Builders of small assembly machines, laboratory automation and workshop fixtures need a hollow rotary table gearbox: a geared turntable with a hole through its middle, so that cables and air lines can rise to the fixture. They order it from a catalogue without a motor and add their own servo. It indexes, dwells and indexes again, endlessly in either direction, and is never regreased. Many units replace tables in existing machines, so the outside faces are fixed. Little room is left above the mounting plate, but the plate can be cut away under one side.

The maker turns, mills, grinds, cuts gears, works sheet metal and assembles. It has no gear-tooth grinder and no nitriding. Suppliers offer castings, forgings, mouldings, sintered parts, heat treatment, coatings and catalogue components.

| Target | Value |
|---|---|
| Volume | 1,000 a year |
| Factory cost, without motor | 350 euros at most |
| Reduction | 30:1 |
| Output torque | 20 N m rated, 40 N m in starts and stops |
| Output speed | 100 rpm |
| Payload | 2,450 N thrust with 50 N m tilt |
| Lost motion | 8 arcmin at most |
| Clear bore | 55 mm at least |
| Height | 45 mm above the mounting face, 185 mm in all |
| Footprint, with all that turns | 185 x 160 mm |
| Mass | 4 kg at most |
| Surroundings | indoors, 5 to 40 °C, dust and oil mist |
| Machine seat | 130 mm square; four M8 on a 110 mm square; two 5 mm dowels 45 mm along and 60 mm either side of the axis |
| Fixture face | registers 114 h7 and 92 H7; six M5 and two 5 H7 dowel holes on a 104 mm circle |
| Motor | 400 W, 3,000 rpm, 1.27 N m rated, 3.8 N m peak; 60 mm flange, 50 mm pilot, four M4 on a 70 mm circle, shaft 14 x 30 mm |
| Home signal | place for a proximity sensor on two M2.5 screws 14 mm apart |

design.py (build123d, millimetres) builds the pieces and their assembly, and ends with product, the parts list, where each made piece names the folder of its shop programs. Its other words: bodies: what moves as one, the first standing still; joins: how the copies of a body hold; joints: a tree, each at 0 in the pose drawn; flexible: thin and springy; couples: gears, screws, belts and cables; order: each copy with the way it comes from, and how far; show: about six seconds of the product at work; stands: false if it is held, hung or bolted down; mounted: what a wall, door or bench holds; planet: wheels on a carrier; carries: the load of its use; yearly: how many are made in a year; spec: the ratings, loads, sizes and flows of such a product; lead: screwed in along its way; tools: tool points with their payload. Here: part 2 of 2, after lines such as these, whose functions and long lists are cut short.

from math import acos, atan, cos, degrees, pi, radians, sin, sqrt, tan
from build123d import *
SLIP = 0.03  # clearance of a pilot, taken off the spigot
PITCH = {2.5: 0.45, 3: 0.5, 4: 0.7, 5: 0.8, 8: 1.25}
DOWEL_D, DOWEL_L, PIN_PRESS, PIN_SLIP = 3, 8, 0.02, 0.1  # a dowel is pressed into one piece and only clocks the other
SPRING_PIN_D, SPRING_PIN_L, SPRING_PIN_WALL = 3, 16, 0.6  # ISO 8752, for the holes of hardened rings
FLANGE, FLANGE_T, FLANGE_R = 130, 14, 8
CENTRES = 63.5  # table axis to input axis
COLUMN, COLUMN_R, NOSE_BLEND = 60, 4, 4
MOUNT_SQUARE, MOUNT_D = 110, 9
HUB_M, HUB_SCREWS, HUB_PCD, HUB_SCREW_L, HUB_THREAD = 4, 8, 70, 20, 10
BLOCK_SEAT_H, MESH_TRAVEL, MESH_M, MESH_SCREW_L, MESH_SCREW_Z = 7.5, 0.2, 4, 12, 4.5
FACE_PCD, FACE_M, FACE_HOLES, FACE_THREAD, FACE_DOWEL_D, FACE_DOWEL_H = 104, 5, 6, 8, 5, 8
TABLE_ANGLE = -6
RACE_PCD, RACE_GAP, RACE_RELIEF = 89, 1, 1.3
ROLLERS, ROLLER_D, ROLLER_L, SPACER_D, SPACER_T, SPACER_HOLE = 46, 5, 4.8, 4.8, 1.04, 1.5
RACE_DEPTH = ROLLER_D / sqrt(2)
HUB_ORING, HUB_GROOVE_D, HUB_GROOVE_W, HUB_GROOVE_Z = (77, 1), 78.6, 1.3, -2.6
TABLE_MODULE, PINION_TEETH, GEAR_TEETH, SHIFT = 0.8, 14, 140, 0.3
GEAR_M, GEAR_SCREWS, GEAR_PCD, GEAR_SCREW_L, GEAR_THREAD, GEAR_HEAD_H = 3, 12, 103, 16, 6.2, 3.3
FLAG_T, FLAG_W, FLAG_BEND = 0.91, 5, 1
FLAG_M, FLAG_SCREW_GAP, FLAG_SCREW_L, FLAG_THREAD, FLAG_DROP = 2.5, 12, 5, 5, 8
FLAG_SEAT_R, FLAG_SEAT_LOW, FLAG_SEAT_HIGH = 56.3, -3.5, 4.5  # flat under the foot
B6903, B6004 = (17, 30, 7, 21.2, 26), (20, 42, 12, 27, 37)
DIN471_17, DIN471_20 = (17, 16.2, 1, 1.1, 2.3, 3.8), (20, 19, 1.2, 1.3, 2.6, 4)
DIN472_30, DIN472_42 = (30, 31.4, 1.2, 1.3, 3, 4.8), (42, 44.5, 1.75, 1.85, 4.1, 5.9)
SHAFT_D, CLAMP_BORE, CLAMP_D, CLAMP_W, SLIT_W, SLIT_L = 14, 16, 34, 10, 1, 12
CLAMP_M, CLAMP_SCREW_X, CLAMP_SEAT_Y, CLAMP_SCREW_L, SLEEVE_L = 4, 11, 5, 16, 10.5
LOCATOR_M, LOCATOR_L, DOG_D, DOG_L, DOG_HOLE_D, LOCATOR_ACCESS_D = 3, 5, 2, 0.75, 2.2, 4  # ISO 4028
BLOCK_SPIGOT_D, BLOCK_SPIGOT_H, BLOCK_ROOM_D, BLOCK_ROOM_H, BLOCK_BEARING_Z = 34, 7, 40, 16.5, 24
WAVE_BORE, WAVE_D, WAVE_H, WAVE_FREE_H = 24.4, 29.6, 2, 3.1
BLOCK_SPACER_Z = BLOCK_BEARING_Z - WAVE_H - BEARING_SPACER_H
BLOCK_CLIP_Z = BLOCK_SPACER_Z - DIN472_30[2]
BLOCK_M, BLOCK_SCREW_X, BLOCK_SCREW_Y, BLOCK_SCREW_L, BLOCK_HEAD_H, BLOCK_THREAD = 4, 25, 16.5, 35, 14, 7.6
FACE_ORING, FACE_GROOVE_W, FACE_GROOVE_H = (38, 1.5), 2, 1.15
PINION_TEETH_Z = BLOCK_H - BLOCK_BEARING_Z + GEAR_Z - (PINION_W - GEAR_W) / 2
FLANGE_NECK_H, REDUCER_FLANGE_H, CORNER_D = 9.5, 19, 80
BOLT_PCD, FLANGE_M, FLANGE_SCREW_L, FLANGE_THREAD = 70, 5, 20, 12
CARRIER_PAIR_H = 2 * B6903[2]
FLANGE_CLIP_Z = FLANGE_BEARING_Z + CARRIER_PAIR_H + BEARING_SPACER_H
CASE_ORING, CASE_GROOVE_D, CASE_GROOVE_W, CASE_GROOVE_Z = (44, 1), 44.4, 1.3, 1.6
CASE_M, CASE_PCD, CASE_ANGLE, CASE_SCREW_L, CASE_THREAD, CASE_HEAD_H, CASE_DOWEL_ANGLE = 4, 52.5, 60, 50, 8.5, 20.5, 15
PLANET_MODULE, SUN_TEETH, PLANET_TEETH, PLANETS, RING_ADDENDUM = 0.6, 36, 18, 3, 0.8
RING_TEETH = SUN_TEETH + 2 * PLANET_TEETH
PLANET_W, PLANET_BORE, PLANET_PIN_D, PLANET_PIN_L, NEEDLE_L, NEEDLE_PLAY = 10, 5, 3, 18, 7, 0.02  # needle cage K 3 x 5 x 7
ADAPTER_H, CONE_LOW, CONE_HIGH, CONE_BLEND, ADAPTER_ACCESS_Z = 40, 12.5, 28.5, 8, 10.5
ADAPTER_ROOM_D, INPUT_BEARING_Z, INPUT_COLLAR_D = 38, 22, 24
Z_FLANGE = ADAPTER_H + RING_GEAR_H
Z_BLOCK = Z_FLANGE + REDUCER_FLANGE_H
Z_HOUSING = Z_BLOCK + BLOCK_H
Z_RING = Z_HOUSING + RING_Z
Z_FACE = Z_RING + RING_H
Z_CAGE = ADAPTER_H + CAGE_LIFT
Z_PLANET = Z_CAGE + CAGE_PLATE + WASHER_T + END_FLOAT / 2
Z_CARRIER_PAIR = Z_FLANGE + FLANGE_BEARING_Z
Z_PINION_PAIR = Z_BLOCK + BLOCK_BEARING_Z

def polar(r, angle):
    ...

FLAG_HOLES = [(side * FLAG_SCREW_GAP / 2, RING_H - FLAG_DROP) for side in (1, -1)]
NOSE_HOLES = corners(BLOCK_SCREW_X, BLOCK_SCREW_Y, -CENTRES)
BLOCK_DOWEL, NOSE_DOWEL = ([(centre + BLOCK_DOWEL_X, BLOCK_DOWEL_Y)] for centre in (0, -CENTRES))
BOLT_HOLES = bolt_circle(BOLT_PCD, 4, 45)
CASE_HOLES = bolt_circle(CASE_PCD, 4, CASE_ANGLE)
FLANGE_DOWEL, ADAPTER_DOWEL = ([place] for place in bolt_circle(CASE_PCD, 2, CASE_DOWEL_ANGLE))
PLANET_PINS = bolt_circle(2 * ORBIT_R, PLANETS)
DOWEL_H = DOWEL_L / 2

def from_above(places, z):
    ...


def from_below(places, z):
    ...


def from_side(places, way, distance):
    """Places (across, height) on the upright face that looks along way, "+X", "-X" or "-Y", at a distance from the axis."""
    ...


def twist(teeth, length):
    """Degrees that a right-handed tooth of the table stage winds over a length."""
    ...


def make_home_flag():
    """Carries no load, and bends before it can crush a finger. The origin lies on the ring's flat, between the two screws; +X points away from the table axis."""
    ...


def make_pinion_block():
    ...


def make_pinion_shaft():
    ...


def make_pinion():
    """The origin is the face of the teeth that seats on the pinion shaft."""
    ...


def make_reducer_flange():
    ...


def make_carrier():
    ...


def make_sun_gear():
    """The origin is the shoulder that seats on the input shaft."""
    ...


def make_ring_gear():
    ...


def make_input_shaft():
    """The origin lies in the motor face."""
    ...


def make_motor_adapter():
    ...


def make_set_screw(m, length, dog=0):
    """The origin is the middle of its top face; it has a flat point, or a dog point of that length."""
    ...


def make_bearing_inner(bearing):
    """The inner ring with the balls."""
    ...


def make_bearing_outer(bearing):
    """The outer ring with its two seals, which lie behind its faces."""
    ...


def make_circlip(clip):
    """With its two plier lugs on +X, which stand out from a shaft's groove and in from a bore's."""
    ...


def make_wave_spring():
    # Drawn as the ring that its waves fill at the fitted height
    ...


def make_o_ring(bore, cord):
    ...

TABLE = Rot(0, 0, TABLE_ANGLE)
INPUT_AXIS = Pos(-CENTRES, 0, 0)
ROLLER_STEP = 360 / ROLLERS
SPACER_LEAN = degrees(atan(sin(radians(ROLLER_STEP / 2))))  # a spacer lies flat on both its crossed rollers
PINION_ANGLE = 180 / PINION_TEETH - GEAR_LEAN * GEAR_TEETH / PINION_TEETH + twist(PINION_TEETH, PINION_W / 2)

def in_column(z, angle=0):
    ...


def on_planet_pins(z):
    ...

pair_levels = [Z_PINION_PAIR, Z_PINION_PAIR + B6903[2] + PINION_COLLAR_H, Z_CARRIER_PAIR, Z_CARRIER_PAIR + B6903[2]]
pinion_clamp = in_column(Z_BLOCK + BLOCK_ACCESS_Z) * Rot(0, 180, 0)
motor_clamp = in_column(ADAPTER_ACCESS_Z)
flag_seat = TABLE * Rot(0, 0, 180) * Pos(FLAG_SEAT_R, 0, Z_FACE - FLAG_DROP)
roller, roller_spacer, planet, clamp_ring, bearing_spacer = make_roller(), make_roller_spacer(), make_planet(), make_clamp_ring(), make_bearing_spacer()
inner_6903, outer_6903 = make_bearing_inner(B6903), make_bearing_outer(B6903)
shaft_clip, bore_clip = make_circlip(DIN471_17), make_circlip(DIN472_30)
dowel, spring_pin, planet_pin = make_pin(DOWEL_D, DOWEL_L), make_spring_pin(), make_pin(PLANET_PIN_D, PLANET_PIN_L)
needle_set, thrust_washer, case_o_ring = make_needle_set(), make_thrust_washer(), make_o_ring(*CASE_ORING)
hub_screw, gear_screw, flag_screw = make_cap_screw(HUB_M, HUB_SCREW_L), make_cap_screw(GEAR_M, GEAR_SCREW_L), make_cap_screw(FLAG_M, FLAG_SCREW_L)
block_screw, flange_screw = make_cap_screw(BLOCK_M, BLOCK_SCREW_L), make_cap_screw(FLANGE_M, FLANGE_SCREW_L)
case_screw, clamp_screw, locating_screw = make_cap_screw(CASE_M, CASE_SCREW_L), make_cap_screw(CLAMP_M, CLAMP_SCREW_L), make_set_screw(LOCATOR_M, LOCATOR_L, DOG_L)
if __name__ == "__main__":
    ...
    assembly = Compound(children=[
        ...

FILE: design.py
        flag_seat * make_home_flag(),  # Home flag-1
        *[TABLE * Pos(0, 0, Z_RING) * place * flag_screw for place in from_side(FLAG_HOLES, "-X", FLAG_SEAT_R + FLAG_T)],  # Flag screw
        in_column(Z_BLOCK) * make_pinion_block(),  # Pinion block-1
        in_column(Z_HOUSING - FACE_GROOVE_H / 2) * make_o_ring(*FACE_ORING),  # Block O-ring-1
        *[place * block_screw for place in from_below(NOSE_HOLES, Z_BLOCK + BLOCK_HEAD_H)],  # Block screw
        Pos(*NOSE_DOWEL[0], Z_HOUSING - DOWEL_H) * dowel,  # Block dowel-1
        from_side([(0, Z_HOUSING + MESH_SCREW_Z)], "-X", CENTRES + (BLOCK_SPIGOT_D - SLIP) / 2 + MESH_SCREW_L)[0] * make_set_screw(MESH_M, MESH_SCREW_L),  # Mesh screw-1
        in_column(Z_PINION_PAIR) * make_pinion_shaft(),  # Pinion shaft-1
        in_column(Z_PINION_PAIR + PINION_TEETH_Z, PINION_ANGLE) * make_pinion(),  # Pinion-1
        *[in_column(z) * inner_6903 for z in pair_levels],  # Bearing inner ring
        *[in_column(z) * outer_6903 for z in pair_levels],  # Bearing outer ring
        in_column(Z_PINION_PAIR - WAVE_H) * make_wave_spring(),  # Wave spring-1
        *[in_column(z) * bearing_spacer for z in (Z_BLOCK + BLOCK_SPACER_Z, Z_CARRIER_PAIR + CARRIER_PAIR_H)],  # Bearing spacer
        in_column(Z_CARRIER_PAIR + CARRIER_PAIR_H) * shaft_clip,  # Shaft circlip-1
        *[in_column(z) * bore_clip for z in (Z_BLOCK + BLOCK_CLIP_Z, Z_FLANGE + FLANGE_CLIP_Z)],  # Bore circlip
        *[place * clamp_ring for place in (pinion_clamp, motor_clamp)],  # Clamp ring
        *[place * from_side([(CLAMP_SCREW_X, 0)], "-Y", CLAMP_SEAT_Y)[0] * clamp_screw for place in (pinion_clamp, motor_clamp)],  # Clamp screw
        *[place * from_side([(0, 0)], "-X", CLAMP_BORE / 2 - DOG_L + LOCATOR_L)[0] * locating_screw for place in (pinion_clamp, motor_clamp)],  # Locating screw
        in_column(Z_FLANGE) * make_reducer_flange(),  # Reducer flange-1
        *[INPUT_AXIS * place * flange_screw for place in from_below(BOLT_HOLES, Z_FLANGE + FLANGE_NECK_H)],  # Flange screw
        in_column(Z_CAGE) * make_carrier(),  # Carrier-1
        *[place * Rot(0, 0, 180 / PLANET_TEETH) * planet for place in on_planet_pins(Z_PLANET)],  # Planet
        *[place * needle_set for place in on_planet_pins(Z_PLANET + (PLANET_W - NEEDLE_L) / 2)],  # Needle set
        *[INPUT_AXIS * place * thrust_washer for place in from_below(PLANET_PINS, Z_PLANET) + from_above(PLANET_PINS, Z_PLANET + PLANET_W)],  # Thrust washer
        *[place * planet_pin for place in on_planet_pins(Z_CAGE)],  # Planet pin
        in_column(ADAPTER_H) * make_ring_gear(),  # Ring gear-1
        *[in_column(z) * case_o_ring for z in (Z_FLANGE - CASE_GROOVE_Z, ADAPTER_H + CASE_GROOVE_Z)],  # Case O-ring
        *[INPUT_AXIS * place * dowel for place in from_above(FLANGE_DOWEL, Z_FLANGE - DOWEL_H) + from_above(ADAPTER_DOWEL, ADAPTER_H - DOWEL_H)],  # Case dowel
        in_column(0) * make_motor_adapter(),  # Motor adapter-1
        *[INPUT_AXIS * place * case_screw for place in from_below(CASE_HOLES, CASE_HEAD_H)],  # Case screw
        in_column(0) * make_input_shaft(),  # Input shaft-1
        in_column(ADAPTER_H) * make_sun_gear(),  # Sun gear-1
        in_column(INPUT_BEARING_Z) * make_bearing_inner(B6004),  # Input bearing inner ring-1
        in_column(INPUT_BEARING_Z) * make_bearing_outer(B6004),  # Input bearing outer ring-1
        in_column(INPUT_BEARING_Z - DIN471_20[2]) * make_circlip(DIN471_20),  # Input shaft circlip-1
        in_column(INPUT_BEARING_Z + B6004[2]) * make_circlip(DIN472_42),  # Input bore circlip-1
    ])


def copies(name, *numbers):
    return [f"{name}-{k}" for k in numbers]


def every(name, count):
    return copies(name, *range(1, count + 1))


def made(name, material, finish):
    return {name: {"folder": name.lower().replace(" ", "_"), "material": material, "finish": finish}}


def put(*names, way=None, travel=40):
    return {"put": list(names), **({"from": way, "travel": travel} if way else {})}


def table_way(angle):
    return [*polar(1, TABLE_ANGLE + angle), 0]


def laid_in(name, steps, lean=0):
    """A roller or spacer slides into the open raceway along the inner ring's lower flank; a spacer stays in its own leaning plane."""
    x, y, _ = Vector(1, tan(radians(lean)), 0).rotate(Axis.Z, TABLE_ANGLE + steps * ROLLER_STEP) * RACE_DEPTH
    return {"put": [name], "path": [[x, y, -RACE_DEPTH], [0, 0, -15]]}


def washers(k):
    return copies("Thrust washer", k, k + PLANETS)


def planet_set(k):
    """Planet, needle cage and washers are pressed together, and go into their window as one piece."""
    lower, upper = washers(k)
    steps = [put(f"Planet-{k}"), put(lower, way=DOWN, travel=5), put(f"Needle set-{k}", way=UP, travel=15), put(upper, way=UP, travel=5)]
    return [{"group": f"planet {k}", "steps": steps}, put(f"@planet {k}", way=[*polar(1, (k - 1) * 360 / PLANETS), 0], travel=20), put(f"Planet pin-{k}", way=DOWN, travel=25)]


def sealed_bearing(number, sizes, grams):
    return {"bought": "sealed ball bearing {} {} x {} x {}".format(number, *sizes[:3]), "material": BEARING_STEEL, "finish": "steel", "grams": grams}


def bearing(k):
    return f"Bearing inner ring-{k}", f"Bearing outer ring-{k}"


UP, DOWN, FRONT, LEFT, RIGHT = [0, 0, 1], [0, 0, -1], [0, -1, 0], [-1, 0, 0], [1, 0, 0]
ALUMINIUM, ANODISED = "aluminium 6061-T6", "black anodised"
BEARING_STEEL, GEAR_STEEL, ALLOY_STEEL = "bearing steel 100Cr6", "case-hardening steel 16MnCr5", "alloy steel 42CrMo4"
PLANETARY_RATIO = 1 + RING_TEETH / SUN_TEETH
TABLE_RATIO = GEAR_TEETH / PINION_TEETH
RATIO = PLANETARY_RATIO * TABLE_RATIO
ROLLER_SHARE = (1 + RACE_DEPTH / RACE_PCD) / 2  # the row of rollers goes round at this share of the table's speed
# The table stage sets the ratings, not the motor: its flanks carry 720 MPa at the rated torque and 1020 at the peak of starts and stops,
# and 1630 in a rare crash at a 400 W servo's full 3.8 N m; they last at 1000 and bear 1870 once
THRUST_N, TORQUE_NM, PEAK_NM, TILT_NM = 2450, 20, 40, 50

product = {
    "name": "Hollow rotary table, 130 mm frame, 30:1",
    "yearly": 1000,
    "pieces": {
        **made("Housing", ALUMINIUM, ANODISED),
        **made("Output ring", BEARING_STEEL, "bright steel"),
        **made("Inner ring", BEARING_STEEL, "bright steel"),
        **made("Race ring", BEARING_STEEL, "steel"),
        **made("Table gear", ALLOY_STEEL, "steel"),
        **made("Home flag", "stainless steel 304", "stainless steel"),
        **made("Pinion block", ALUMINIUM, ANODISED),
        **made("Pinion shaft", ALLOY_STEEL, "steel"),
        **made("Pinion", GEAR_STEEL, "steel"),
        **made("Clamp ring", ALLOY_STEEL, "blackened steel"),
        **made("Bearing spacer", "steel C45", "steel"),
        **made("Reducer flange", ALUMINIUM, ANODISED),
        **made("Carrier", ALLOY_STEEL, "steel"),
        **made("Planet", GEAR_STEEL, "steel"),
        **made("Thrust washer", "phosphor bronze", "bronze"),
        **made("Sun gear", GEAR_STEEL, "steel"),
        **made("Ring gear", ALLOY_STEEL, "#96866c paint"),
        **made("Input shaft", ALLOY_STEEL, "steel"),
        **made("Motor adapter", ALUMINIUM, ANODISED),
        "Roller": {"bought": "cylindrical bearing roller 5 x 4.8, hardened and ground", "material": BEARING_STEEL, "finish": "steel", "grams": 0.73},
        "Roller spacer": {"bought": "spacer for 5 mm crossed rollers", "material": "PA6", "finish": "white plastic", "grams": 0.02},
        # Both lip seals are a seal maker's narrow sizes, made to order
        "Outer seal": {"bought": "radial shaft seal 114 x 125 x 5 NBR", "material": "rubber NBR", "finish": "black rubber", "grams": 14},
        "Inner seal": {"bought": "radial shaft seal 78 x 92 x 6 NBR", "material": "rubber NBR", "finish": "black rubber", "grams": 13},
        "Needle set": {"bought": f"caged needle roller bearing K {PLANET_PIN_D} x {PLANET_BORE} x {NEEDLE_L} TN", "material": BEARING_STEEL, "finish": "steel", "grams": 0.3},
        "Planet pin": {"bought": f"hardened dowel pin ISO 8734 {PLANET_PIN_D} x {PLANET_PIN_L}", "material": BEARING_STEEL, "finish": "steel", "grams": 1},
        # The seals of the five ball bearings keep the grease from the two clamp rooms; each row of balls is drawn as one ring
        "Bearing inner ring": sealed_bearing("6903-2RS C3", B6903, 6),
        "Bearing outer ring": sealed_bearing("6903-2RS C3", B6903, 12),
        "Input bearing inner ring": sealed_bearing("6004-2RS", B6004, 22),
        "Input bearing outer ring": sealed_bearing("6004-2RS", B6004, 47),
        "Wave spring": {"bought": f"nested wave spring {WAVE_BORE} x {WAVE_D}, 3 turns of 0.3 with 4 waves, free height {WAVE_FREE_H}, 200 N at {WAVE_H}",
                        "material": "spring steel", "finish": "blackened steel", "grams": 1.6},
        "Shaft circlip": {"bought": "circlip DIN 471 17 x 1", "material": "spring steel", "finish": "blackened steel", "flexible": True, "grams": 0.8},
        "Bore circlip": {"bought": "circlip DIN 472 30 x 1.2", "material": "spring steel", "finish": "blackened steel", "flexible": True, "grams": 2.1},
        "Input shaft circlip": {"bought": "circlip DIN 471 20 x 1.2", "material": "spring steel", "finish": "blackened steel", "flexible": True, "grams": 1.3},
        "Input bore circlip": {"bought": "circlip DIN 472 42 x 1.75", "material": "spring steel", "finish": "blackened steel", "flexible": True, "grams": 5.4},
        "Hub O-ring": {"bought": "ORING {}x{}".format(*HUB_ORING)},
        "Block O-ring": {"bought": "ORING {}x{}".format(*FACE_ORING)},
        "Case O-ring": {"bought": "ORING {}x{}".format(*CASE_ORING)},
        "Gear pin": {"bought": f"slotted spring pin ISO 8752 {SPRING_PIN_D} x {SPRING_PIN_L}", "material": "spring steel", "finish": "blackened steel", "grams": 0.5},
        "Block dowel": {"bought": f"ISO2338 {DOWEL_D}x{DOWEL_L}"},
        "Hub dowel": {"bought": f"ISO2338 {DOWEL_D}x{DOWEL_L}"},
        "Case dowel": {"bought": f"ISO2338 {DOWEL_D}x{DOWEL_L}"},
        # Black screws are class 12.9, bright ones A2-70; all but the two clamp screws are set with medium thread locker, which isn't drawn
        "Gear screw": {"bought": f"ISO4762 M{GEAR_M}x{GEAR_SCREW_L}"},
        "Hub screw": {"bought": f"ISO4762 M{HUB_M}x{HUB_SCREW_L}"},
        "Flag screw": {"bought": f"ISO4762 M{FLAG_M}x{FLAG_SCREW_L}", "finish": "stainless steel"},
        "Block screw": {"bought": f"ISO4762 M{BLOCK_M}x{BLOCK_SCREW_L}"},
        "Clamp screw": {"bought": f"ISO4762 M{CLAMP_M}x{CLAMP_SCREW_L}"},
        "Mesh screw": {"bought": f"ISO4026 M{MESH_M}x{MESH_SCREW_L}"},
        "Locating screw": {"bought": f"dog-point set screw ISO 4028 M{LOCATOR_M} x {LOCATOR_L}", "material": "bolt steel 23MnB4", "finish": "blackened steel", "grams": 0.2,
                           "threads": [{"male": True, "d": LOCATOR_M, "pitch": PITCH[LOCATOR_M], "from": [0, 0, 0], "to": [0, 0, DOG_L - LOCATOR_L]}]},
        "Flange screw": {"bought": f"ISO4762 M{FLANGE_M}x{FLANGE_SCREW_L}", "finish": "stainless steel"},
        "Case screw": {"bought": f"ISO4762 M{CASE_M}x{CASE_SCREW_L}"},
    },
    "bodies": {
        "frame": ["Housing-1"],
        "table": ["Output ring-1", "Race ring-1", "Table gear-1", "Inner seal-1", "Home flag-1",
                  *every("Gear pin", 2), *every("Gear screw", GEAR_SCREWS), *every("Flag screw", 2)],
        "rollers": every("Roller", ROLLERS) + every("Roller spacer", ROLLERS),
        "carrier": ["Carrier-1", "Pinion shaft-1", "Pinion-1", "Clamp ring-1", "Clamp screw-1", "Locating screw-1", *every("Bearing inner ring", 4), "Shaft circlip-1",
                    *every("Planet pin", PLANETS)],
        **{f"planet {k}": [f"Planet-{k}", f"Needle set-{k}", *washers(k)] for k in range(1, PLANETS + 1)},
        "input": ["Input shaft-1", "Sun gear-1", "Clamp ring-2", "Clamp screw-2", "Locating screw-2", "Input bearing inner ring-1", "Input shaft circlip-1"],
    },
    "joins": [
        ["Outer seal-1", "Housing-1", "press"],
        ["Inner seal-1", "Output ring-1", "press"],
        *[[pin, piece, "press"] for pin in every("Gear pin", 2) for piece in ("Output ring-1", "Table gear-1")],
        ["Hub dowel-1", "Housing-1", "press"],
        ["Block dowel-1", "Pinion block-1", "press"],
        ["Case dowel-1", "Reducer flange-1", "press"],
        ["Case dowel-2", "Motor adapter-1", "press"],
        *[[ring, "Pinion shaft-1", "press"] for ring in copies("Bearing inner ring", 1, 2)],
        *[[ring, "Carrier-1", "press"] for ring in copies("Bearing inner ring", 3, 4)],
        ["Input bearing inner ring-1", "Input shaft-1", "press"],
        *[[pin, "Carrier-1", "press"] for pin in every("Planet pin", PLANETS)],
        *[[washer, f"Planet-{k}", "press"] for k in range(1, PLANETS + 1) for washer in washers(k)],
        ["Pinion-1", "Pinion shaft-1", "press"],
        ["Sun gear-1", "Input shaft-1", "press"],
        ["Clamp ring-1", "Pinion shaft-1", "clamp"],
        ["Pinion shaft-1", "Carrier-1", "clamp"],
        ["Clamp ring-2", "Input shaft-1", "clamp"],  # only nipped until a motor's shaft is in the sleeve
    ],
    "joints": [
        {"name": "input", "type": "hinge", "on": "frame", "moves": "input", "at": [-CENTRES, 0, INPUT_BEARING_Z + B6004[2] / 2], "axis": UP},
        {"name": "carrier", "type": "hinge", "on": "frame", "moves": "carrier", "at": [-CENTRES, 0, Z_BLOCK], "axis": UP},
        *[{"name": f"planet {k}", "type": "hinge", "on": "carrier", "moves": f"planet {k}", "at": [x - CENTRES, y, Z_PLANET + PLANET_W / 2], "axis": UP}
          for k, (x, y) in enumerate(PLANET_PINS, 1)],
        {"name": "table", "type": "hinge", "on": "frame", "moves": "table", "at": [0, 0, Z_RING], "axis": UP},
        {"name": "rollers", "type": "hinge", "on": "frame", "moves": "rollers", "at": [0, 0, Z_RING], "axis": UP},
    ],
    "couples": [
        {"follows": "carrier", "drive": "input", "ratio": 1 / PLANETARY_RATIO, "between": ["Planet-1", "Sun gear-1"], "planet": True},
        *[{"follows": f"planet {k}", "drive": "input", "ratio": -(1 - 1 / PLANETARY_RATIO) * SUN_TEETH / PLANET_TEETH, "between": [f"Planet-{k}", "Sun gear-1"], "planet": True}
          for k in range(1, PLANETS + 1)],
        {"follows": "table", "drive": "carrier", "ratio": -1 / TABLE_RATIO, "between": ["Table gear-1", "Pinion-1"]},
    ],
    # Raceway, gear room and planetary stage are greased for life before they are shut; the grease isn't drawn
    "order": [
        put("Housing-1"),
        put("Hub dowel-1", way=UP),
        # The table bearing is built upside down
        {"group": "table bearing", "steps": [
            put("Output ring-1"),
            put("Inner ring-1", way=DOWN),
            *[step for k in range(ROLLERS) for step in (laid_in(f"Roller-{k + 1}", k), laid_in(f"Roller spacer-{k + 1}", k + 0.5, SPACER_LEAN * (-1) ** k))],
            put("Race ring-1", way=DOWN, travel=20),
            put("Hub O-ring-1", way=DOWN, travel=20),
            put("Table gear-1", way=DOWN, travel=20),
            put(*every("Gear pin", 2), way=DOWN, travel=20),
            put(*every("Gear screw", GEAR_SCREWS), way=DOWN, travel=20)]},
        put("@table bearing", way=UP),
        put(*every("Hub screw", HUB_SCREWS), way=DOWN),
        put("Outer seal-1", way=UP),
        put("Inner seal-1", way=UP),
        put("Home flag-1", way=table_way(180)),
        put(*every("Flag screw", 2), way=table_way(180)),
        {"group": "pinion housing", "steps": [put("Pinion block-1"), put("Block dowel-1", way=UP), put("Block O-ring-1", way=UP)]},
        put("@pinion housing", way=DOWN, travel=20),
        put(*every("Block screw", 4), way=DOWN, travel=60),
        {"group": "pinion on its bearings", "steps": [put("Pinion shaft-1"), put("Pinion-1", way=UP), put(*bearing(2), way=UP), put(*bearing(1), way=DOWN)]},
        {**put("@pinion on its bearings", way=DOWN, travel=60), "lead": -360 / twist(PINION_TEETH, 1), "at": [-CENTRES, 0, 0]},
        put("Wave spring-1", way=DOWN),
        put("Bearing spacer-1", way=DOWN),
        put("Bore circlip-1", way=DOWN),
        # With the block screws only snug, the mesh screw is turned in until the table's tightest spot has 0.03 of backlash; then they are tightened
        put("Mesh screw-1", way=LEFT, travel=20),
        {"group": "pinion clamp", "steps": [put("Clamp ring-1"), put("Clamp screw-1", way=FRONT)]},
        put("@pinion clamp", way=DOWN),
        put("Locating screw-1", way=RIGHT, travel=30),
        {"group": "reducer front", "steps": [
            put("Reducer flange-1"),
            {"group": "planet carrier", "steps": [put("Carrier-1"), *[step for k in range(1, PLANETS + 1) for step in planet_set(k)]]},
            put("@planet carrier", way=DOWN, travel=60),
            put(*bearing(3), way=UP),
            put(*bearing(4), way=UP),
            put("Shaft circlip-1", way=UP),
            put("Bearing spacer-2", way=UP),
            put("Bore circlip-2", way=UP),
            put("Case O-ring-1", way=DOWN),
            put("Case dowel-1", way=DOWN)]},
        put("@reducer front", way=DOWN),
        # Once the flange screws are tight, the table is turned until the pinion's clamp screw shows in the block's M8 hole, and that is tightened
        put(*every("Flange screw", 4), way=DOWN, travel=60),
        put("Ring gear-1", way=DOWN),
        {"group": "input unit", "steps": [
            put("Motor adapter-1"),
            {"group": "sun shaft", "steps": [
                put("Input shaft-1"),
                put("Sun gear-1", way=UP),
                put("Input bearing inner ring-1", "Input bearing outer ring-1", way=DOWN),
                put("Input shaft circlip-1", way=DOWN),
                put("Clamp ring-2", way=DOWN),
                put("Locating screw-2", way=LEFT, travel=20),
                put("Clamp screw-2", way=FRONT)]},
            put("@sun shaft", way=UP, travel=50),
            put("Input bore circlip-1", way=UP),
            put("Case O-ring-2", way=UP),
            put("Case dowel-2", way=UP)]},
        put("@input unit", way=DOWN),
        put(*every("Case screw", 4), way=DOWN, travel=80),
    ],
    "show": [{"move": {"input": RATIO * angle, "rollers": -ROLLER_SHARE * angle}, "seconds": seconds} for angle, seconds in ((90, 1.3), (180, 1.3), (360, 2.2), (270, 1.2))],
    # Sold without motor, sensor or cable: the adapter takes a 60 mm servo, the pad a proximity sensor beside the flag's path
    # The gears can be driven backward: the motor holds the table, with a brake if the load is unbalanced, and its drive limits the torque to 1.5 N m, the table's peak
    "tools": [{"on": "Output ring-1", "at": [0, 0, Z_FACE], "payload_kg": 250}],
    "carries": [{"on": ["Output ring-1"], "newtons": THRUST_N}],
    "stands": False,
    "mounted": ["Housing-1"],
    "spec": {
        "size": [FLANGE / 2 + CENTRES + COLUMN / 2, FLANGE, Z_FACE],
        "grams": 3500,
        "mates": [["Output ring-1", f"PCD {FACE_PCD}"], ["Housing-1", f"holes {MOUNT_SQUARE}"], ["Motor adapter-1", f"PCD {BOLT_PCD}"]],
        "loads": [{"joint": "table", "newton_metres": PEAK_NM},
                  {"on": "Output ring-1", "newtons": round(TILT_NM * 2000 / FACE_PCD), "way": DOWN, "at": [FACE_PCD / 2, 0, Z_FACE]}],
        "work": [{"drive": "input", "by": "motor", "out": "table", "newtons": TORQUE_NM * 1000, "rated": 1270}],  # a 400 W servo gives 1.27 N m
    },
}
